**Background**

Laboratories buy microbiological safety cabinets of nominal 1.2 m width and need something to stand them on. The operator works seated, with knees under the cabinet. We want a height-adjustable support stand: a floor-standing frame without a top of its own, with a footrest. Its height is set at installation and seldom changed afterwards.

**Goals**

- Carry a load of 3,400 N (a cabinet of about 345 kg), with no permanent set at 1.5 times that load.
- Adjust over at least 200 mm, in steps of 50 mm or less. At every setting the top lies between 600 and 1,100 mm above the floor.
- Leave knee room at least 1,150 mm wide and 400 mm deep, measured back from the front of the legs.
- Withstand a sideways push of 400 N at the top, with the cabinet on, at any height, without slipping.
- Provide a footrest 100 to 200 mm above the floor at every setting. It carries 800 N at its middle, with no permanent set at 1.25 times that load.
- Take up 25 mm of floor unevenness at each corner.

**Constraints**

- The cabinet has four M8 threaded holes in its underside, at the corners of a 1,340 x 600 mm rectangle. Both spacings can be out by 2 mm. It is fastened from below.
- Footprint: at most 1,550 mm wide and 900 mm deep, over everything.
- Mass: at most 40 kg.
- It ships flat, with no unit thicker than 100 mm. Two people put it up with hand tools.
- It stands indoors and is wiped daily with disinfectant.
- Volume: 600 a year.
- The maker is a steel-furniture welding shop. It has no moulding tools, so any plastic part must come from a catalogue.

# The design

**1. Loads to design for**

The cabinet puts 3,400 N on the stand. At 1.5 times that, with the 35 kg stand rocking on two diagonal feet, one foot carries (5,100 + 343) / 2 = 2,720 N.

The 400 N push is worst at the highest setting. Each side stands on a single line of feet, which act as hinges sideways, so the legs must stay rigid in the upper frame.

**2. Four telescopic legs**

Long screw feet would be the simplest adjustment. With 100 N of the push on each and 200 mm of M10 stud showing, the thread root sees 20 Nm / 53 mm³ = 375 MPa, too much for an ordinary stud. Screws therefore only level the stand.

One telescopic column a side would save two legs, but each joint would then take 200 N x 600 mm = 120 Nm. With four legs it is 60 Nm.

The outer posts are 40 x 40 x 2 mm tube and the inner legs 35 x 35 x 2.5 mm, which leaves 1 mm of total play before coating. The leg has eight holes at 40 mm pitch and the post has two at the same pitch. That gives seven settings, from 715 to 955 mm. At the top setting 245 mm of leg remains in the post.

**3. Clamping out the play**

Two M8 bolts cross each leg. A plain bolt through both tubes would have to bend the post's walls before it gripped the leg. So the post's rear wall has 22 mm holes, and a thick washer, 21 mm across, passes through each and presses the leg against the post's front wall.

- At 15 Nm a bolt pulls 15 / (0.2 x 0.008) = 9.4 kN.
- With friction of 0.2, two bolts 40 mm apart hold 0.2 x 9,400 x 0.04 = 75 Nm, against the 60 Nm needed.
- If the clamp slips, the bolts still carry the cabinet in shear.

The squeeze decides the leg's steel. I estimate that an S235 wall would start to cave in near 9 kN, so the leg is S355. This is still to be tested.

**4. Bracing behind the knees**

A front crossbar would block the knees, so all the bracing between the sides sits at the rear. The push makes 400 N x 0.955 m = 382 Nm, or 191 Nm a side. A single beam would put that on one bolt, whose 12.5 kN at 20 Nm keeps a 36 mm square seat fully closed only up to about 12.5 kN x 36 mm / 6 = 75 Nm. Two beams 350 mm apart turn it into 191 / 0.35 = 546 N at each joint. Two 45-degree diagonals stiffen the pair.

Each beam end carries a plate with a weld nut. The bolt comes from outside through a sleeve in the side rail. Without the sleeve its pull would squash the 2 mm walls.

**5. Top rails that meet the cabinet**

The two rails lie 1,340 mm apart. Their 12 mm holes let an M8 bolt float 2 mm in any direction. With both spacings out by the same amount, that allows 2.8 mm on each. A 22 mm hole below each lets a socket and bolt head in. The head bears on the top wall, so tightening does not crush the tube.

If half the proof load stood mid-rail, 2,550 N x 510 mm / 4 over 3,540 mm³ gives 92 MPa. S235 is enough.

**6. Runners and footrest on the floor side**

Hung from the upper frame, the footrest would rise 240 mm with it. On the runners it keeps its height, and foot load bypasses the leg clamps.

The bar is 25 x 4 mm tube. At 1,000 N on pinned ends, 1,000 x 1,284 / 4 over 1,206 mm³ is 266 MPa. S235 would yield, so it is S355.

The tread clips on from above, with its gap facing down. With the gap up, shoes would wear the coating off the bare top of the bar, and disinfectant would then rust the steel. At each end 142 mm of the bar stays bare, and there this can still happen. A tread nearly the full 1,284 mm long must replace it; it isn't in the model yet.

The runners are 60 x 40 x 3 mm tube on edge. Three millimetres holds only two turns of M10, so the feet screw into rivet nuts.

At 915 mm one leg hole shows below each post, and at 955 mm two. Liquid that gets in there drains into the runner and leaves through a 6 mm vent in the middle of its underside. In the runner's top, the vent would let liquid in instead of out.

**7. Wall thickness against mass**

Side frames are 2 mm and the rear frame 1.5 mm. With 3 mm in both, the stand would gain about 11 kg and pass 40 kg.

**Making, at 600 a year**

- Tubes: sawn square and drilled in jigs; the diagonals are mitred. Holes use stock drill sizes, and every hollow closed by welding has a vent or drain.
- Posts and legs: precision tube, the post's inner seam scarfed, edges deburred where they slide.
- End plates and footrest brackets: laser cut; the brackets get one bend.
- Weldments: MIG welded in jigs, then powder coated at 80 µm. Threads, sleeve bores and rivet-nut holes are masked.
- Bought: feet, knobs, caps, plugs, clip-on PVC tread, rivet nuts and fasteners. Plastic goes on after the oven.

**Assembly**

1. Weld two side frames and two leg bases against the same jig stops, so that posts and legs share one pitch.
2. Weld the rear frame, its end plates bolted to the jig by their nuts. Weld the footrest.
3. Coat all six units. Set the rivet nuts, then fit caps, plugs, tread and feet.
4. On site, lay each side frame flat, slide in its leg base and clamp it with the leg bolts at 15 Nm.
5. Bolt the rear frame between the sides, stand the frame up and tighten the rear frame's bolts to 20 Nm.
6. Pass the footrest in from the side and clamp it with its two knobs. Level the stand, lock the jam nuts and bolt the cabinet on.

**Check against the brief**

- Cabinet load: to be tested. The rail sum passes and the feet are rated at 3,500 N; the runner's wall around the rivet nuts needs a proof load.
- Height: met, 240 mm in 40 mm steps (at least 200, at most 50). With foot travel the top lies between 703 and 976 mm, inside 600 to 1,100.
- Knee room: met, 1,284 mm between the footrest ears and 465 mm deep (1,150 and 400 needed).
- Sideways push: to be tested. The sum gives slip at about 500 N, or 460 N with the cabinet's weight on the same clamps (445 N with the feet wound out), and rests on assumed friction, a preload that outlasts creep in the coating, and an even share for each leg. The feet need a floor friction of 400 / 3,743 = 0.11; try them on a wet floor.
- Footrest height: met, tread top 126 to 159 mm over the feet's travel (100 to 200 allowed).
- Footrest load: to be tested. The bar passes by sum, but its bending also twists the brackets. It springs 11 mm at 800 N.
- Levelling: met, 33 mm at each foot for 25 mm of unevenness.
- Cabinet holes: not shown yet. Both spacings may be 2.8 mm out at once; the cabinet's 2 mm leaves 0.8 mm for the stand's own welding, to be measured on the first stands.
- Footprint: met, 1,400 x 806 mm (limit 1,550 x 900).
- Mass: met, 35 kg (limit 40).
- Flat packing and assembly: met, six units under 50 mm thick (limit 100), bolted together with a torque wrench, hex key and spanners.
- Disinfectant: not met until a longer tread covers the bar's ends. Still to be tested are the coating and whether shoes can turn the tread on the round bar.

Trade-offs, and what they leave open:

- Changing the height means taking the cabinet off, and with the leg bolts out nothing stops the frame from lifting off its legs. It can also drop, so the instructions must have two people hold it before the last bolt comes out.
- The leg bolts must not be tightened beyond 15 Nm. Nothing on the stand says so yet; the posts need a label.
- Powder inside the post's mouth can make an occasional leg tight, so each base is tried in its frame before packing.

design.py (build123d, millimetres) builds the pieces and their assembly, and ends with product, the parts list, where each made piece names the folder of its shop programs.

FILE: design.py
"""Height-adjustable steel tube stand for a 1.2 m safety cabinet."""
from math import acos, atan2, cos, radians, sin, tan

from build123d import *


# Tube
TUBE = 40
WALL = 2  # side frames
LIGHT_WALL = 1.5  # rear frame
LEG_WALL = 2.5  # in S355 it bears the clamp washers
HEAVY_WALL = 3  # runners, where a foot loads the middle of one wall
CORNERS = {LIGHT_WALL: 3, WALL: 3, LEG_WALL: 5, HEAVY_WALL: 4}  # outside radius for each wall

# Side frames
WIDTH = 1380
HEIGHT = 795
TOP_RAIL_L = 700
POST_L = 510
POST_PITCH = 510
UPPER_RAIL_DROP = 140  # top of the stand to the rail's middle
RAIL_PITCH = 350
CABINET_PITCH = 600
CABINET_HOLE = 12  # the cabinet's M8 flange bolts float 2 each way
ACCESS_HOLE = 22  # lets their heads and a socket in, to bear on the top wall
JOINT_PITCH = 420  # from a side rail's plug to its frame bolt
PLUG_HOLE = 10  # takes a plug or an M8 frame bolt
SLEEVE_D = 16  # leads the frame bolt across the side rail and bears its pull
SLEEVE_HOLE = 16.5
SLEEVE_PROUD = 4  # for a fillet weld on the rail's outer face
CLAMP_HOLE = 22  # in the post's rear wall; the clamp washer passes through it

# Leg bases
RUNNER_L = 800
RUNNER_H = 60
GROUND_GAP = 40
RUNNER_PLUG_HOLE = 8  # above each foot
RUNNER_VENT = 6  # in the middle of the underside; lets out what drains from the legs
LEG = 35  # 1 of play; leg and post are precision tube to EN 10305-5, the post's inner seam scarfed
LEG_DRAIN = 8  # in the runner, under each leg
LEG_L = 550  # meets the top rail with the post still 40 above the runner
LEG_HOLE = 9  # clearance for M8
STEP = 40  # bolt spacing and height step
BOLT_RISE = 175  # lower bolt above the post's mouth
STEPS_DOWN = 2  # lowest setting 715
STEPS_UP = 4  # highest setting 955

# Rear frame
BRACE_ANGLE = 45
BRACE_FOOT_X = 610
DRAIN_FROM_END = 15  # from the mitre's long point
PLATE = 36.2  # slips into the beam's raw bore
PLATE_T = 4
PLATE_PROUD = 2.5  # leaves a corner for the weld, clear of the seat
PLATE_CORNER = 1.5
PLATE_NOTCH = 6  # in each side; clears the tube's inner seam and drains the beam

# Footrest
FOOTREST_Y = -135
BAR_D = 25
BAR_WALL = 4  # in S355 it bears an adult who steps on its middle
BAR_L = 1284
BAR_RISE = 23
VENT_D = 4
VENT_FROM_END = 20
BRACKET_T = 3
BRACKET_L = 80
BEND_R = 3
EAR_R = 18
BRACKET_CORNER = 2
KNOB_SLOT_W = 7  # clearance for M6
KNOB_SLOT_L = 10  # along the bar, so that the rear frame alone sets the width
TREAD_L = 1000
TREAD_T = 2.5
TREAD_ARC = 240  # degrees; reaches over the bar and clips on
TREAD_GRIP = 0.3  # its bore springs open by this much a side

# Bought fittings
M6, M8, M10 = 6, 8, 10
M6_PITCH, M8_PITCH, M10_PITCH = 1, 1.25, 1.5
LEG_BOLT_L = 50  # tightened to 15 Nm, it clamps the leg against the post's front wall
FRAME_BOLT_L = 60  # tightened to 20 Nm
BUTTON_H = 4.4  # ISO 7380 M8
WASHER_D, WASHER_T = 16, 1.6  # ISO 7089 M8
CLAMP_D, CLAMP_T = 21, 4  # DIN 7349 M8
FOOT_PITCH = 740
FOOT_D = 40
FOOT_H = 18
FOOT_STUD_L = 60
FOOT_STUD_COVER = 8  # plastic over the stud's head
JAM_NUT_H = 8.4
FOOT_NUT_HEAD = 19
FOOT_NUT_HOLE = 13  # for an M10 rivet nut
FOOT_NUT_FLANGE = 1.5
FOOT_NUT_L = 17
WELD_NUT_HOLE = 10.5  # for the pilot of a DIN 929 M8 nut
WELD_NUT_H = 6.5
KNOB_NUT_HOLE = 9  # for an M6 rivet nut
KNOB_NUT_HEAD = 11  # countersunk flush under the bracket
KNOB_NUT_L = 13
BULGE = 2  # length of a set rivet nut's bulge behind its wall
KNOB_D = 20
KNOB_H = 15
KNOB_NECK_D = 14
KNOB_NECK_H = 6
KNOB_STUD_L = 16
KNOB_COLLAR_D, KNOB_COLLAR_H = 12, 2  # steel shoulder that spans the slot, flush in the neck
CAP_RIM = 2
CAP_PEAK = 5
RUNNER_CAP_T = 3
CAP_SHANK = 14
CAP_WALL = 2
RIB = 1.5
RIB_DEPTHS = (3, 7, 11)
PLUG_BRIM = 2
PLUG_H = 1.5
PLUG_NOSE = 4  # behind the tube's wall
PLUG_BARB = 0.3  # catches behind the tube's wall

# Places
SIDE_X = (WIDTH - TUBE) / 2
POST_Y = POST_PITCH / 2
POST_Z = HEIGHT - TUBE - POST_L
RAIL_ZS = (HEIGHT - UPPER_RAIL_DROP - RAIL_PITCH, HEIGHT - UPPER_RAIL_DROP)
SIDE_RAIL_L = POST_PITCH - TUBE
RUNNER_TOP = GROUND_GAP + RUNNER_H
POST_HOLES = (BOLT_RISE, BOLT_RISE + STEP)
LEG_HOLES = [POST_Z + BOLT_RISE - RUNNER_TOP + n * STEP for n in range(-STEPS_DOWN, STEPS_UP + 2)]
INNER_X = WIDTH / 2 - TUBE
BASE_Y = -(TUBE - 2 * WALL - LEG) / 2  # the clamped legs lie on the posts' front walls
SLEEVE_L = TUBE - WALL + SLEEVE_PROUD
BEAM_L = 2 * (INNER_X - PLATE_PROUD)
BEAM_Y = JOINT_PITCH / 2
BRACE_L = (RAIL_PITCH - TUBE) / sin(radians(BRACE_ANGLE))  # along its axis
BRACE_X = BRACE_FOOT_X - BRACE_L / 2 * cos(radians(BRACE_ANGLE))
BRACE_SKEW = TUBE / 2 / tan(radians(BRACE_ANGLE))
DRAIN_X = BRACE_L / 2 + BRACE_SKEW - DRAIN_FROM_END
BRACKET_W = (WIDTH - BAR_L) / 2
KNOB_X = SIDE_X - BAR_L / 2  # from the ear's inner face
TREAD_R = BAR_D / 2 - TREAD_GRIP
JAM_NUT_Z = GROUND_GAP - FOOT_NUT_FLANGE - JAM_NUT_H
ON_FLOOR = (Align.CENTER, Align.CENTER, Align.MIN)


def tube_section(width, height, wall):
    with BuildSketch() as section:
        RectangleRounded(width, height, CORNERS[wall])
        RectangleRounded(width - 2 * wall, height - 2 * wall, CORNERS[wall] - wall, mode=Mode.SUBTRACT)
    return section.sketch


def facing(point, direction):
    """A place whose z axis points along the direction."""
    across = (0, 1, 0) if direction[0] else (1, 0, 0)
    return Plane(point, x_dir=across, z_dir=direction).location


def drain_place(end):
    return facing((end * DRAIN_X, -end * TUBE / 2, 0), (0, -end, 0))


def make_top_rail():
    with BuildPart() as rail:
        extrude(Plane.XZ * tube_section(TUBE, TUBE, WALL), TOP_RAIL_L / 2, both=True)
        with GridLocations(0, CABINET_PITCH, 1, 2):
            Hole(CABINET_HOLE / 2)
        with Locations(facing((0, 0, -TUBE / 2), (0, 0, -1))), GridLocations(0, CABINET_PITCH, 1, 2):
            Hole(ACCESS_HOLE / 2, WALL)
    return rail.part


def make_post():
    with BuildPart() as post:
        extrude(tube_section(TUBE, TUBE, WALL), POST_L)
        with Locations(*[Location((0, 0, z), (90, 0, 0)) for z in POST_HOLES]):
            Hole(LEG_HOLE / 2)
        with Locations(*[facing((0, TUBE / 2, z), (0, 1, 0)) for z in POST_HOLES]):
            Hole(CLAMP_HOLE / 2, WALL)
    return post.part


def make_side_rail():
    """Its outer face looks along +x; turned over, it serves the other side."""
    with BuildPart() as rail:
        extrude(Plane.XZ * tube_section(TUBE, TUBE, WALL), SIDE_RAIL_L / 2, both=True)
        with Locations(facing((-TUBE / 2, 0, 0), (-1, 0, 0))), GridLocations(JOINT_PITCH, 0, 2, 1):
            Hole(PLUG_HOLE / 2, WALL)
        with Locations(facing((TUBE / 2, BEAM_Y, 0), (1, 0, 0))):
            Hole(SLEEVE_HOLE / 2, WALL)
    return rail.part


def make_sleeve():
    with BuildPart() as sleeve:
        Cylinder(SLEEVE_D / 2, SLEEVE_L, align=ON_FLOOR)
        Hole(PLUG_HOLE / 2)
    return sleeve.part


def make_runner():
    """Its underside is at z = 0."""
    with BuildPart() as runner:
        extrude(Plane.XZ * Pos(0, RUNNER_H / 2) * tube_section(TUBE, RUNNER_H, HEAVY_WALL), RUNNER_L / 2, both=True)
        Hole(RUNNER_VENT / 2, HEAVY_WALL)
        with GridLocations(0, FOOT_PITCH, 1, 2):
            Hole(RUNNER_PLUG_HOLE / 2)
            Hole(FOOT_NUT_HOLE / 2, HEAVY_WALL)
        with Locations((0, 0, RUNNER_H)), GridLocations(0, POST_PITCH, 1, 2):
            Hole(LEG_DRAIN / 2, HEAVY_WALL)
        with Locations((0, FOOTREST_Y, RUNNER_H)):
            CounterSinkHole(KNOB_NUT_HOLE / 2, KNOB_NUT_HEAD / 2, 2 * HEAVY_WALL, 90)
    return runner.part


def make_inner_leg():
    with BuildPart() as leg:
        extrude(tube_section(LEG, LEG, LEG_WALL), LEG_L)
        with Locations(*[Location((0, 0, z), (90, 0, 0)) for z in LEG_HOLES]):
            Hole(LEG_HOLE / 2)
    return leg.part


def make_rear_beam():
    with BuildPart() as beam:
        extrude(Plane.YZ * tube_section(TUBE, TUBE, LIGHT_WALL), BEAM_L / 2, both=True)
    return beam.part


def make_diagonal():
    """Parallel mitres, and a drain hole at each long point."""
    with BuildPart() as brace:
        extrude(Plane.YZ * tube_section(TUBE, TUBE, LIGHT_WALL), BRACE_L / 2 + TUBE, both=True)
        for end in (-1, 1):
            normal = Vector(sin(radians(BRACE_ANGLE)), cos(radians(BRACE_ANGLE))) * -end
            split(bisect_by=Plane((end * BRACE_L / 2, 0, 0), z_dir=normal))
            with Locations(drain_place(end)):
                Hole(PLUG_HOLE / 2, 2 * LIGHT_WALL)
    return brace.part


def make_end_plate():
    # Set into the beam's end, fillet welded between its notches and left as welded; it carries a weld nut
    with BuildPart() as plate:
        with BuildSketch():
            RectangleRounded(PLATE, PLATE, PLATE_CORNER)
        extrude(amount=PLATE_T)
        Hole(WELD_NUT_HOLE / 2)
        with PolarLocations(PLATE / 2, 4):
            Hole(PLATE_NOTCH / 2)
    return plate.part


def make_footrest_bar():
    with BuildPart() as bar:
        with BuildSketch(Plane.YZ):
            Circle(BAR_D / 2)
            Circle(BAR_D / 2 - BAR_WALL, mode=Mode.SUBTRACT)
        extrude(amount=BAR_L / 2, both=True)
        with Locations((0, 0, -BAR_D / 2)), GridLocations(BAR_L - 2 * VENT_FROM_END, 0, 2, 1):
            Hole(VENT_D / 2, 2 * BAR_WALL)
    return bar.part


def ear_outline():
    """The ear above its bend: two slopes that run into an arc round the bar."""
    root = BEND_R + BRACKET_T
    reach = Vector(BRACKET_L / 2, root - BAR_RISE)
    turn = acos(EAR_R / reach.length) + atan2(reach.Y, reach.X)
    y, z = EAR_R * cos(turn), BAR_RISE + EAR_R * sin(turn)
    return [(BRACKET_L / 2, root), (y, z), (0, BAR_RISE + EAR_R), (-y, z), (-BRACKET_L / 2, root)]


def make_bracket():
    """The ear's inner face is at x = 0, the seat at z = 0."""
    root, slope_top, crown, slope_top_2, root_2 = ear_outline()
    with BuildPart() as bracket:
        with BuildSketch(Plane.XZ):
            with BuildLine():
                FilletPolyline((BRACKET_W, 0), (0, 0), (0, crown[1]), radius=BEND_R + BRACKET_T)
                Line((0, crown[1]), (BRACKET_T, crown[1]))
                FilletPolyline((BRACKET_T, crown[1]), (BRACKET_T, BRACKET_T), (BRACKET_W, BRACKET_T), radius=BEND_R)
                Line((BRACKET_W, BRACKET_T), (BRACKET_W, 0))
            make_face()
        extrude(amount=BRACKET_L / 2, both=True)
        with BuildSketch(Plane.YZ):
            with BuildLine():
                Polyline(slope_top_2, root_2, (root_2[0], 0), (root[0], 0), root, slope_top)
                ThreePointArc(slope_top, crown, slope_top_2)
            make_face()
        extrude(amount=BRACKET_W, mode=Mode.INTERSECT)
        fillet(bracket.edges().filter_by(Axis.Z).group_by(Axis.X)[-1], BRACKET_CORNER)
        with BuildSketch(), Locations((KNOB_X, 0)):
            SlotOverall(KNOB_SLOT_L, KNOB_SLOT_W)
        extrude(amount=BRACKET_T, mode=Mode.SUBTRACT)
    return bracket.part


def make_tread():
    """A clip-on C profile; its gap faces down."""
    with BuildPart() as tread:
        with BuildSketch(Plane.YZ):
            SlotArc(Edge.make_circle(TREAD_R + TREAD_T / 2, start_angle=90 - TREAD_ARC / 2,
                                     end_angle=90 + TREAD_ARC / 2), TREAD_T)
        extrude(amount=TREAD_L / 2, both=True)
    return tread.part


def ribbed_shank(width, height, wall):
    # Hollow shank of a tube cap
    # As sold its ribs are about 1 over the bore and fold back in it; they are drawn at the bore's size
    core = (width - 2 * (wall + RIB), height - 2 * (wall + RIB))
    with BuildPart() as shank:
        with BuildSketch():
            Rectangle(*core)
        extrude(amount=-CAP_SHANK)
        offset(amount=-CAP_WALL, openings=shank.faces().filter_by(Axis.Z))
        with BuildSketch(*[Plane.XY.offset(-depth) for depth in RIB_DEPTHS]):
            RectangleRounded(width - 2 * wall, height - 2 * wall, CORNERS[wall] - wall)
            Rectangle(*core, mode=Mode.SUBTRACT)
        extrude(amount=-RIB)
    return shank.part


def make_rail_cap():
    with BuildPart() as cap:
        with BuildSketch():
            Rectangle(TUBE, TUBE)
        extrude(amount=CAP_RIM)
        loft([cap.faces().sort_by(Axis.Z)[-1], Vertex(0, 0, CAP_RIM + CAP_PEAK)])
        with BuildSketch():
            RectangleRounded(TUBE, TUBE, CORNERS[WALL])
        extrude(amount=CAP_RIM + CAP_PEAK, mode=Mode.INTERSECT)
        add(ribbed_shank(TUBE, TUBE, WALL))
    return cap.part


def make_runner_cap():
    with BuildPart() as cap:
        with BuildSketch():
            RectangleRounded(TUBE, RUNNER_H, CORNERS[HEAVY_WALL])
        extrude(amount=RUNNER_CAP_T)
        fillet(cap.edges().group_by(Axis.Z)[-1], CAP_RIM)
        with Locations((0, 0, RUNNER_CAP_T)), GridLocations(0, RUNNER_H / 3, 1, 2):
            Hole(2.5, 0.4)
        add(ribbed_shank(TUBE, RUNNER_H, HEAVY_WALL))
    return cap.part


def make_plug(hole, wall):
    r, tip = hole / 2, -wall - PLUG_NOSE
    with BuildPart() as plug:
        with BuildSketch(Plane.XZ):
            with BuildLine():
                Polyline((0, PLUG_H), (0, 0), (r - 1, 0), (r - 1, tip), (r - PLUG_BARB, tip),
                         (r + PLUG_BARB, -wall - 0.5), (r, -wall), (r, 0), (r + PLUG_BRIM, 0), (r + PLUG_BRIM, 0.6))
                TangentArc((0, PLUG_H), (r + PLUG_BRIM, 0.6), tangent=(1, 0))
            make_face()
        revolve(axis=Axis.Z)
    return plug.part


def make_stud(diameter, length, buried):
    # Its free length stands on z = 0; its hexagon head is moulded into a foot or a knob
    with BuildPart() as stud:
        with BuildSketch(Plane.XY.offset(-buried)):
            RegularPolygon(0.8 * diameter, 6, major_radius=False)
        extrude(amount=-0.6 * diameter)
        with Locations((0, 0, -buried)):
            Cylinder(diameter / 2, buried + length, align=ON_FLOOR)
        chamfer(stud.edges().sort_by(Axis.Z)[-1], 0.6)
    return stud.part


def make_foot_stud():
    return make_stud(M10, FOOT_STUD_L, FOOT_STUD_COVER)


def make_knob_stud():
    with BuildPart() as stud:
        add(make_stud(M6, KNOB_STUD_L, KNOB_NECK_H))
        with BuildSketch():
            Circle(KNOB_COLLAR_D / 2)
        extrude(amount=-KNOB_COLLAR_H)
    return stud.part


def make_foot_base():
    rim, cone, flats = 6, 12, 19
    with BuildPart() as base:
        with BuildSketch(Plane.XZ):
            Polygon((0, 0), (FOOT_D / 2 - 1, 0), (FOOT_D / 2, 1), (FOOT_D / 2, rim), (flats / 2 - 1, cone), (0, cone), align=None)
        revolve(axis=Axis.Z)
        with BuildSketch():
            RegularPolygon(flats / 2, 6, major_radius=False)
        extrude(amount=FOOT_H)
        add(Pos(0, 0, FOOT_H) * make_foot_stud(), mode=Mode.SUBTRACT)
    return base.part


def make_knob():
    with BuildPart() as knob:
        with Locations((0, 0, KNOB_NECK_H)):
            Cylinder(KNOB_D / 2, KNOB_H - KNOB_NECK_H, align=ON_FLOOR)
        fillet(knob.edges().filter_by(GeomType.CIRCLE), 2.5)
        with PolarLocations(KNOB_D / 2 + 0.6, 18):  # fine flutes for the fingers
            Hole(1)
        Cylinder(KNOB_NECK_D / 2, KNOB_NECK_H, align=ON_FLOOR)
        add(Rot(X=180) * make_knob_stud(), mode=Mode.SUBTRACT)
    return knob.part


def make_rivet_nut(thread, hole, length, wall, head):
    # As set: bulged behind the wall whose outer face is z = 0
    # Its shank is splined against turning; it is drawn smooth
    r = hole / 2
    with BuildPart() as nut:
        with BuildSketch(Plane.XZ):
            Polygon((thread / 2, head[0][1]), (thread / 2, -length), (r, -length), (r, -wall - BULGE),
                    (r + 1.5, -wall - 1.5), (r + 1.5, -wall), (r, -wall), *head[::-1], align=None)
        revolve(axis=Axis.Z)
    return nut.part


def make_foot_nut():
    flange = [(FOOT_NUT_HEAD / 2, FOOT_NUT_FLANGE), (FOOT_NUT_HEAD / 2, 0), (FOOT_NUT_HOLE / 2, 0)]
    return make_rivet_nut(M10, FOOT_NUT_HOLE, FOOT_NUT_L, HEAVY_WALL, flange)


def make_knob_nut():
    sunk_head = [(KNOB_NUT_HEAD / 2, 0), (KNOB_NUT_HOLE / 2, (KNOB_NUT_HOLE - KNOB_NUT_HEAD) / 2)]
    return make_rivet_nut(M6, KNOB_NUT_HOLE, KNOB_NUT_L, HEAVY_WALL, sunk_head)


def make_button_screw(length):
    """ISO 7380 M8."""
    with BuildPart() as screw:
        with BuildSketch(Plane.XZ):
            with BuildLine():
                Polyline((2.9, BUTTON_H), (0, BUTTON_H), (0, -length), (M8 / 2 - 0.6, -length), (M8 / 2, 0.6 - length),
                         (M8 / 2, 0), (7, 0), (7, 0.7))
                RadiusArc((7, 0.7), (2.9, BUTTON_H), -8)
            make_face()
        revolve(axis=Axis.Z)
        with BuildSketch(Plane.XY.offset(BUTTON_H)):
            RegularPolygon(5 / 2, 6, major_radius=False)
        extrude(amount=-2.6, mode=Mode.SUBTRACT)
    return screw.part


def make_washer(diameter, thickness):
    """For M8."""
    with BuildPart() as washer:
        Cylinder(diameter / 2, thickness, align=ON_FLOOR)
        Hole(8.4 / 2)
    return washer.part


def hexagon(flats, height):
    """A nut's body, its corners chamfered on both faces."""
    with BuildPart() as body:
        Cylinder(flats / 2 / cos(radians(30)), height, align=ON_FLOOR)
        chamfer(body.edges().filter_by(GeomType.CIRCLE), flats / 16)
        with BuildSketch():
            RegularPolygon(flats / 2, 6, major_radius=False)
        extrude(amount=height, mode=Mode.INTERSECT)
    return body.part


def make_dome_nut():
    """DIN 1587 M8."""
    with BuildPart() as nut:
        Cylinder(12.3 / 2, 16, align=ON_FLOOR)
        fillet(nut.edges().sort_by(Axis.Z)[-1], 6)
        add(hexagon(13, 6.4))
        Hole(M8 / 2, 9.6)
    return nut.part


def make_weld_nut():
    """DIN 929 M8; its pilot lies below z = 0."""
    with BuildPart() as nut:
        add(hexagon(14, WELD_NUT_H))
        with BuildSketch():
            Circle(10.4 / 2)
        extrude(amount=-0.9)
        Hole(M8 / 2)
    return nut.part


def make_jam_nut():
    """ISO 4032 M10."""
    with BuildPart() as nut:
        add(hexagon(16, JAM_NUT_H))
        Hole(M10 / 2)
    return nut.part


if __name__ == "__main__":
    SIDES = (-1, 1)
    corners = [(sx, sy) for sx in SIDES for sy in SIDES]
    rails = [(sx, z) for sx in SIDES for z in RAIL_ZS]
    bolts = [(sx * SIDE_X, sy, POST_Z + z) for sx, sy in corners for z in POST_HOLES]
    feet = [(sx * SIDE_X, BASE_Y + sy * FOOT_PITCH / 2) for sx, sy in corners]
    braces = [Pos(sx * BRACE_X, BEAM_Y, sum(RAIL_ZS) / 2) * Rot(Z=90 + sx * 90) * Rot(Y=-BRACE_ANGLE) * Rot(X=90)
              for sx in SIDES]
    bar_y = BASE_Y + FOOTREST_Y
    bar_place = Pos(0, bar_y, RUNNER_TOP + BAR_RISE)
    knobs = [Pos(sx * SIDE_X, bar_y, RUNNER_TOP + BRACKET_T) for sx in SIDES]
    sleeve_end = WIDTH / 2 + SLEEVE_PROUD

    # Each leg bolt squeezes a washer, the post's front wall, the leg and a clamp washer, which lies in the post's rear wall.
    # Heads face away from the stand's middle, nuts toward it.
    stack = {-1: -TUBE / 2 - WASHER_T, 1: BASE_Y + LEG / 2 + CLAMP_T}  # its front and rear end, from the post's axis

    top_rail, post, side_rail, runner, leg = make_top_rail(), make_post(), make_side_rail(), make_runner(), make_inner_leg()
    beam, diagonal, plate, bracket = make_rear_beam(), make_diagonal(), make_end_plate(), make_bracket()
    rail_cap, runner_cap, knob, sleeve = make_rail_cap(), make_runner_cap(), make_knob(), make_sleeve()
    plug, drain_plug = make_plug(RUNNER_PLUG_HOLE, HEAVY_WALL), make_plug(PLUG_HOLE, WALL)
    foot_base, foot_stud, knob_stud, weld_nut = make_foot_base(), make_foot_stud(), make_knob_stud(), make_weld_nut()
    foot_nut, knob_nut, jam_nut, dome_nut = make_foot_nut(), make_knob_nut(), make_jam_nut(), make_dome_nut()
    leg_bolt, frame_bolt = make_button_screw(LEG_BOLT_L), make_button_screw(FRAME_BOLT_L)
    washer, clamp_washer = make_washer(WASHER_D, WASHER_T), make_washer(CLAMP_D, CLAMP_T)

    assembly = Compound(children=[
        *[Pos(sx * SIDE_X, BASE_Y, GROUND_GAP) * runner for sx in SIDES],  # Runner
        *[Pos(sx * SIDE_X, BASE_Y + sy * POST_Y, RUNNER_TOP) * leg for sx, sy in corners],  # Inner leg
        *[Pos(sx * SIDE_X, sy * POST_Y, POST_Z) * post for sx, sy in corners],  # Post
        *[Pos(sx * SIDE_X, 0, z) * Rot(Y=90 - sx * 90) * side_rail for sx, z in rails],  # Side rail
        *[facing((sx * (INNER_X + WALL), BEAM_Y, z), (sx, 0, 0)) * sleeve for sx, z in rails],  # Sleeve
        *[Pos(sx * SIDE_X, 0, HEIGHT - TUBE / 2) * top_rail for sx in SIDES],  # Top rail
        *[Pos(0, BEAM_Y, z) * beam for z in RAIL_ZS],  # Rear beam
        *[place * diagonal for place in braces],  # Diagonal
        *[facing((sx * INNER_X, BEAM_Y, z), (-sx, 0, 0)) * plate for sx, z in rails],  # End plate
        *[facing((sx * (INNER_X - PLATE_T), BEAM_Y, z), (-sx, 0, 0)) * weld_nut for sx, z in rails],  # Weld nut
        bar_place * make_footrest_bar(),  # Footrest bar-1
        bar_place * make_tread(),  # Tread strip-1
        *[Pos(sx * BAR_L / 2, bar_y, RUNNER_TOP) * Rot(Z=90 - sx * 90) * bracket for sx in SIDES],  # Footrest bracket
        *[place * knob for place in knobs],  # Knob
        *[place * Rot(X=180) * knob_stud for place in knobs],  # Knob stud
        *[Pos(sx * SIDE_X, bar_y, RUNNER_TOP) * knob_nut for sx in SIDES],  # Knob rivet nut
        *[Pos(x, y, 0) * foot_base for x, y in feet],  # Foot base
        *[Pos(x, y, FOOT_H) * foot_stud for x, y in feet],  # Foot stud
        *[Pos(x, y, JAM_NUT_Z) * jam_nut for x, y in feet],  # Jam nut
        *[Pos(x, y, GROUND_GAP) * Rot(X=180) * foot_nut for x, y in feet],  # Foot rivet nut
        *[facing((x, sy * POST_Y + stack[sy], z), (0, sy, 0)) * leg_bolt for x, sy, z in bolts],  # Leg bolt
        *[facing((x, sy * POST_Y + stack[-sy], z), (0, -sy, 0)) * dome_nut for x, sy, z in bolts],  # Dome nut
        *[facing((x, sy * POST_Y + stack[1], z), (0, -1, 0)) * clamp_washer for x, sy, z in bolts],  # Clamp washer
        *[facing((x, sy * POST_Y + stack[-1], z), (0, 1, 0)) * washer for x, sy, z in bolts],  # Washer
        *[facing((sx * sleeve_end, BEAM_Y, z), (sx, 0, 0)) * washer for sx, z in rails],  # Washer
        *[facing((sx * (sleeve_end + WASHER_T), BEAM_Y, z), (sx, 0, 0)) * frame_bolt for sx, z in rails],  # Frame bolt
        *[facing((sx * SIDE_X, sy * TOP_RAIL_L / 2, HEIGHT - TUBE / 2), (0, sy, 0)) * rail_cap for sx, sy in corners],  # Rail cap
        *[facing((sx * SIDE_X, BASE_Y + sy * RUNNER_L / 2, GROUND_GAP + RUNNER_H / 2), (0, sy, 0)) * runner_cap for sx, sy in corners],  # Runner cap
        *[Pos(x, y, RUNNER_TOP) * plug for x, y in feet],  # Plug
        *[place * drain_place(end) * drain_plug for place in braces for end in SIDES],  # Drain plug
        *[facing((sx * INNER_X, -BEAM_Y, z), (-sx, 0, 0)) * drain_plug for sx, z in rails],  # Drain plug
    ])

    def copies(piece, *numbers):
        return [f"{piece}-{n}" for n in numbers]

    def put(names, way, travel):
        return {"put": names, "from": way, "travel": travel}

    UP, DOWN, FRONT, REAR = [0, 0, 1], [0, 0, -1], [0, -1, 0], [0, 1, 0]
    joins, order, joints, stops = [], [], [], []
    bodies = {"base": [], "frame": []}

    # Weld nuts are projection welded and all else is MIG, before the powder coat; rivet nuts and plastic fittings go in after it.

    # Feet and rear frame. Its jig holds the end plates by their nuts, and so sets the stand's width.
    for n in range(1, 5):
        joins.append([f"Weld nut-{n}", f"End plate-{n}", "weld"])
        order += [{"group": f"foot {n}", "steps": [{"put": [f"Foot base-{n}", f"Foot stud-{n}"]}, put([f"Jam nut-{n}"], UP, 60)]},
                  {"group": f"beam end {n}", "steps": [
                      {"put": [f"End plate-{n}"]}, put([f"Weld nut-{n}"], [-rails[n - 1][0], 0, 0], 20)]}]
    steps = [{"put": ["Rear beam-1"]}, put(copies("Diagonal", 1, 2), UP, 60), put(["Rear beam-2"], UP, 60)]
    for side, sx in enumerate(SIDES, 1):
        a, b = 2 * side - 1, 2 * side
        for n, beam_name in zip((a, b), copies("Rear beam", 1, 2)):
            joins += [[f"End plate-{n}", beam_name, "weld"], [f"Diagonal-{side}", beam_name, "weld"]]
        steps.append(put([f"@beam end {a}", f"@beam end {b}"], [sx, 0, 0], 30))
    for n, (sx, end) in enumerate(corners, 1):
        joins.append([f"Drain plug-{n}", f"Diagonal-{(n + 1) // 2}", "snap"])
        steps.append(put([f"Drain plug-{n}"], [-end * sx * sin(radians(BRACE_ANGLE)), 0, -end * cos(radians(BRACE_ANGLE))], 8))
    order.append({"group": "rear frame", "steps": steps})

    # Side frames and leg bases are welded against the same jig stops, so that legs and posts have one pitch.
    for side, sx in enumerate(SIDES, 1):
        a, b = 2 * side - 1, 2 * side
        top, run = f"Top rail-{side}", f"Runner-{side}"
        for n in (a, b):
            joins += [[f"Post-{n}", other, "weld"] for other in [top, *copies("Side rail", a, b)]]
            joins += [[f"Sleeve-{n}", f"Side rail-{n}", "weld"], [f"Inner leg-{n}", run, "weld"],
                      [f"Foot rivet nut-{n}", run, "stake"], [f"Rail cap-{n}", top, "press"], [f"Runner cap-{n}", run, "press"],
                      [f"Drain plug-{n + 4}", f"Side rail-{n}", "snap"], [f"Plug-{n}", run, "snap"]]
        joins += [[f"Knob rivet nut-{side}", run, "stake"], [f"Footrest bracket-{side}", "Footrest bar-1", "weld"]]
        order.append({"group": f"side frame {side}", "steps": [
            {"put": [f"Post-{a}"]}, put(copies("Side rail", a, b), REAR, 50), put(copies("Sleeve", a, b), [sx, 0, 0], 50),
            put([f"Post-{b}"], REAR, 50), put([top], UP, 50), put([f"Rail cap-{a}"], FRONT, 30), put([f"Rail cap-{b}"], REAR, 30),
            put(copies("Drain plug", a + 4, b + 4), [-sx, 0, 0], 20)]})
        order.append({"group": f"leg base {side}", "steps": [
            {"put": [run]}, put(copies("Inner leg", a, b), UP, 50),
            put(copies("Foot rivet nut", a, b), DOWN, 30), put([f"Knob rivet nut-{side}"], UP, 30),
            put([f"Runner cap-{a}"], FRONT, 30), put([f"Runner cap-{b}"], REAR, 30),
            put(copies("Plug", a, b), UP, 20), put([f"@foot {a}", f"@foot {b}"], DOWN, 50)]})

        # The installer slides each leg base into its side frame, lying flat, and clamps it.
        steps = [{"put": [f"@side frame {side}"]}, put([f"@leg base {side}"], DOWN, LEG_L)]
        for n, sy in zip((a, b), SIDES):
            pair = 2 * n - 1, 2 * n
            steps += [put(copies("Clamp washer", *pair), REAR, 20), put(copies("Washer", *pair), FRONT, 20),
                      put(copies("Leg bolt", *pair), [0, sy, 0], 70), put(copies("Dome nut", *pair), [0, -sy, 0], 20)]
        order.append({"group": f"side {side}", "steps": steps})

    # Both sides are bolted to the rear frame; the footrest goes in last.
    joins.append(["Tread strip-1", "Footrest bar-1", "clamp"])
    order += [
        {"group": "footrest", "steps": [
            {"put": ["Footrest bar-1"]}, put(["Footrest bracket-1"], [-1, 0, 0], 30), put(["Footrest bracket-2"], [1, 0, 0], 30),
            put(["Tread strip-1"], UP, 40)]},
        {"put": ["@rear frame"]}]
    for side, sx in enumerate(SIDES, 1):
        a, b = 2 * side - 1, 2 * side
        order += [put([f"@side {side}"], [sx, 0, 0], 60), put(copies("Washer", a + 8, b + 8), [sx, 0, 0], 20),
                  put(copies("Frame bolt", a, b), [sx, 0, 0], 70)]
    order += [{"put": ["@footrest"], "path": [[0, 0, 20], [WIDTH + 50, 0, 0]]},
              put(["Knob-1", "Knob stud-1"], UP, 30), put(["Knob-2", "Knob stud-2"], UP, 30)]

    # The upper frame moves as one.
    for piece, count in (("Top rail", 2), ("Post", 4), ("Side rail", 4), ("Sleeve", 4), ("Rear beam", 2), ("Diagonal", 2),
                         ("End plate", 4), ("Weld nut", 4), ("Frame bolt", 4), ("Rail cap", 4), ("Drain plug", 8)):
        bodies["frame"] += copies(piece, *range(1, count + 1))
    bodies["frame"] += copies("Washer", 9, 10, 11, 12)

    # The height is changed with the cabinet off and all eight leg bolts out; the frame lifts right off the legs.
    # The bolts carry it in shear and their clamp stops it rocking.
    bolt_out, nut_off = LEG_BOLT_L + 5, 360 * 15 / M8_PITCH
    nut_away = nut_off + 360 * bolt_out / M8_PITCH
    nuts_away = {f"nut {n}": nut_away for n in range(1, 9)}
    nuts_off = dict.fromkeys(nuts_away, nut_off)
    bolts_out = {f"bolt {n}": bolt_out for n in range(1, 9)}
    bolts_in = dict.fromkeys(bolts_out, 0)
    lowest, off_legs = RUNNER_TOP + LEG_L - (HEIGHT - TUBE), RUNNER_TOP + LEG_L - POST_Z
    joints.append({"name": "height", "type": "slide", "on": "base", "moves": "frame", "at": [-SIDE_X, -POST_Y, POST_Z],
                   "axis": UP, "range": [lowest, off_legs], "comes_out": True, "after": nuts_away | bolts_out,
                   "holds_by": ["Leg bolt-1", "Inner leg-1"]})
    stops.append({"joint": "height", "at": lowest, "between": ["Top rail-1", "Inner leg-1"]})
    for n, (x, sy, z) in enumerate(bolts, 1):
        washers = {-1: f"Washer-{n}", 1: f"Clamp washer-{n}"}
        bodies[f"bolt {n}"] = [f"Leg bolt-{n}", washers[sy]]
        bodies[f"nut {n}"] = [f"Dome nut-{n}", washers[-sy]]
        in_post = {"at": [x, sy * POST_Y, z], "comes_out": True}
        joints += [{"name": f"bolt {n}", "type": "slide", "on": "frame", "moves": f"bolt {n}", **in_post,
                    "axis": [0, sy, 0], "range": [0, bolt_out], "after": {f"nut {n}": nut_away}},
                   {"name": f"nut {n}", "type": "screw", "on": f"bolt {n}", "moves": f"nut {n}", **in_post,
                    "axis": [0, -sy, 0], "pitch": M8_PITCH, "range": [0, nut_away]}]

    # Each foot turns once its jam nut is run down the stud. It levels from 12 in to 21 out on the full thread,
    # and further out it comes off.
    nut_free = 360 * (JAM_NUT_Z - FOOT_H) / M10_PITCH
    foot_out = 360 * FOOT_STUD_L / M10_PITCH
    for n, (x, y) in enumerate(feet, 1):
        bodies[f"foot {n}"] = [f"Foot base-{n}", f"Foot stud-{n}"]
        bodies[f"jam nut {n}"] = [f"Jam nut-{n}"]
        screw = {"type": "screw", "at": [x, y, GROUND_GAP], "axis": DOWN, "pitch": M10_PITCH}
        joints += [{"name": f"foot {n}", "on": "base", "moves": f"foot {n}", **screw, "range": [-nut_free, foot_out],
                    "after": {f"jam nut {n}": nut_free}, "comes_out": True,
                    "holds_by": [f"Jam nut-{n}", f"Foot rivet nut-{n}"]},
                   {"name": f"jam nut {n}", "on": f"foot {n}", "moves": f"jam nut {n}", **screw, "range": [0, nut_free]}]

    # The knobs unscrew to free the footrest.
    for n, sx in enumerate(SIDES, 1):
        bodies[f"knob {n}"] = [f"Knob-{n}", f"Knob stud-{n}"]
        joints.append({"name": f"knob {n}", "type": "screw", "on": "base", "moves": f"knob {n}", "axis": UP,
                       "at": [sx * SIDE_X, bar_y, RUNNER_TOP], "pitch": M6_PITCH, "comes_out": True,
                       "range": [0, 360 * KNOB_STUD_L / M6_PITCH], "holds_by": [f"Knob stud-{n}", f"Footrest bracket-{n}"]})

    def steel(folder, material="mild steel S235"):
        return {"folder": folder, "material": material, "finish": "#cfd1c9 paint"}

    def plastic(name, material="LDPE"):
        return {"bought": name, "material": material, "finish": "black plastic"}

    def threaded(name, male, d, pitch, start, end):
        return {"bought": name, "material": "cold-heading steel C10C", "finish": "zinc steel",
                "threads": [{"male": male, "d": d, "pitch": pitch, "from": [0, 0, start], "to": [0, 0, end]}]}

    def rivet_nut(head, d, pitch, wall, length):
        return {**threaded(f"splined rivet nut M{d}, {head}", False, d, pitch, -wall - BULGE, -length), "set": True}

    FOOT = f"levelling foot {FOOT_D} with stud M10 x {FOOT_STUD_L}, 3500 N"
    KNOB = f"knurled knob {KNOB_D} with stud M6 x {KNOB_STUD_L}"
    product = {
        "name": "Height-adjustable stand for a safety cabinet",
        "yearly": 600,
        "pieces": {
            "Top rail": steel("top_rail"),
            "Post": steel("post"),
            "Side rail": steel("side_rail"),
            "Sleeve": steel("sleeve"),
            "Runner": steel("runner"),
            "Inner leg": steel("inner_leg", "structural steel S355"),
            "Rear beam": steel("rear_beam"),
            "Diagonal": steel("diagonal"),
            "End plate": steel("end_plate"),
            "Footrest bar": steel("footrest_bar", "structural steel S355"),
            "Footrest bracket": steel("footrest_bracket"),
            "Tread strip": {**plastic(f"clip-on tube protector for {BAR_D} tube, {TREAD_L} long", "PVC"), "flexible": True},
            "Rail cap": plastic(f"ribbed tube cap {TUBE} x {TUBE} x {WALL}, pyramid head"),
            "Runner cap": plastic(f"ribbed tube cap {RUNNER_H} x {TUBE} x {HEAVY_WALL}"),
            "Plug": plastic(f"snap-in hole plug {RUNNER_PLUG_HOLE} for a wall of {HEAVY_WALL}"),
            "Drain plug": plastic(f"snap-in hole plug {PLUG_HOLE} for walls of {LIGHT_WALL} to {WALL}"),
            "Foot base": plastic(FOOT, "PA6"),
            "Foot stud": threaded(FOOT, True, M10, M10_PITCH, 0, FOOT_STUD_L),
            "Knob": plastic(KNOB, "PA6"),
            "Knob stud": threaded(KNOB, True, M6, M6_PITCH, 0, KNOB_STUD_L),
            "Foot rivet nut": rivet_nut("flat head", M10, M10_PITCH, HEAVY_WALL, FOOT_NUT_L),
            "Knob rivet nut": rivet_nut("countersunk", M6, M6_PITCH, HEAVY_WALL, KNOB_NUT_L),
            "Weld nut": {**threaded("hexagon weld nut DIN 929 M8, unplated", False, M8, M8_PITCH, 0, WELD_NUT_H), "finish": "steel"},
            "Jam nut": {"bought": "ISO4032 M10"},
            "Leg bolt": {"bought": f"ISO7380 M8x{LEG_BOLT_L}", "finish": "zinc steel"},
            "Frame bolt": {"bought": f"ISO7380 M8x{FRAME_BOLT_L}", "finish": "zinc steel"},
            "Dome nut": {"bought": "DIN1587 M8"},
            "Washer": {"bought": "ISO7089 M8"},
            "Clamp washer": {"bought": "thick washer DIN 7349 M8", "material": "mild steel S235", "finish": "zinc steel"},
        },
        "bodies": bodies,
        "joins": joins,
        "joints": joints,
        "stops": stops,
        "order": order,
        "show": [{"move": nuts_off, "seconds": 0.6},
                 {"move": nuts_away | bolts_out, "seconds": 0.6},
                 {"move": {"height": -STEPS_DOWN * STEP}, "seconds": 1.2},
                 {"move": {"height": STEPS_UP * STEP}, "seconds": 2},
                 {"move": nuts_off | bolts_in, "seconds": 0.6},
                 {"move": dict.fromkeys(nuts_off, 0), "seconds": 0.6}],
        "carries": [{"on": copies("Top rail", 1, 2), "newtons": 3400}, {"on": ["Footrest bar-1"], "newtons": 800}],
        "spec": {"size": [2 * (sleeve_end + WASHER_T + BUTTON_H), RUNNER_L + 2 * RUNNER_CAP_T, HEIGHT], "grams": 35000,
                 # Someone pushes sideways on the stand with full force.
                 "loads": [{"on": "Top rail-1", "newtons": 400, "way": [1, 0, 0], "at": [-SIDE_X, -POST_Y, HEIGHT]}]},
    }
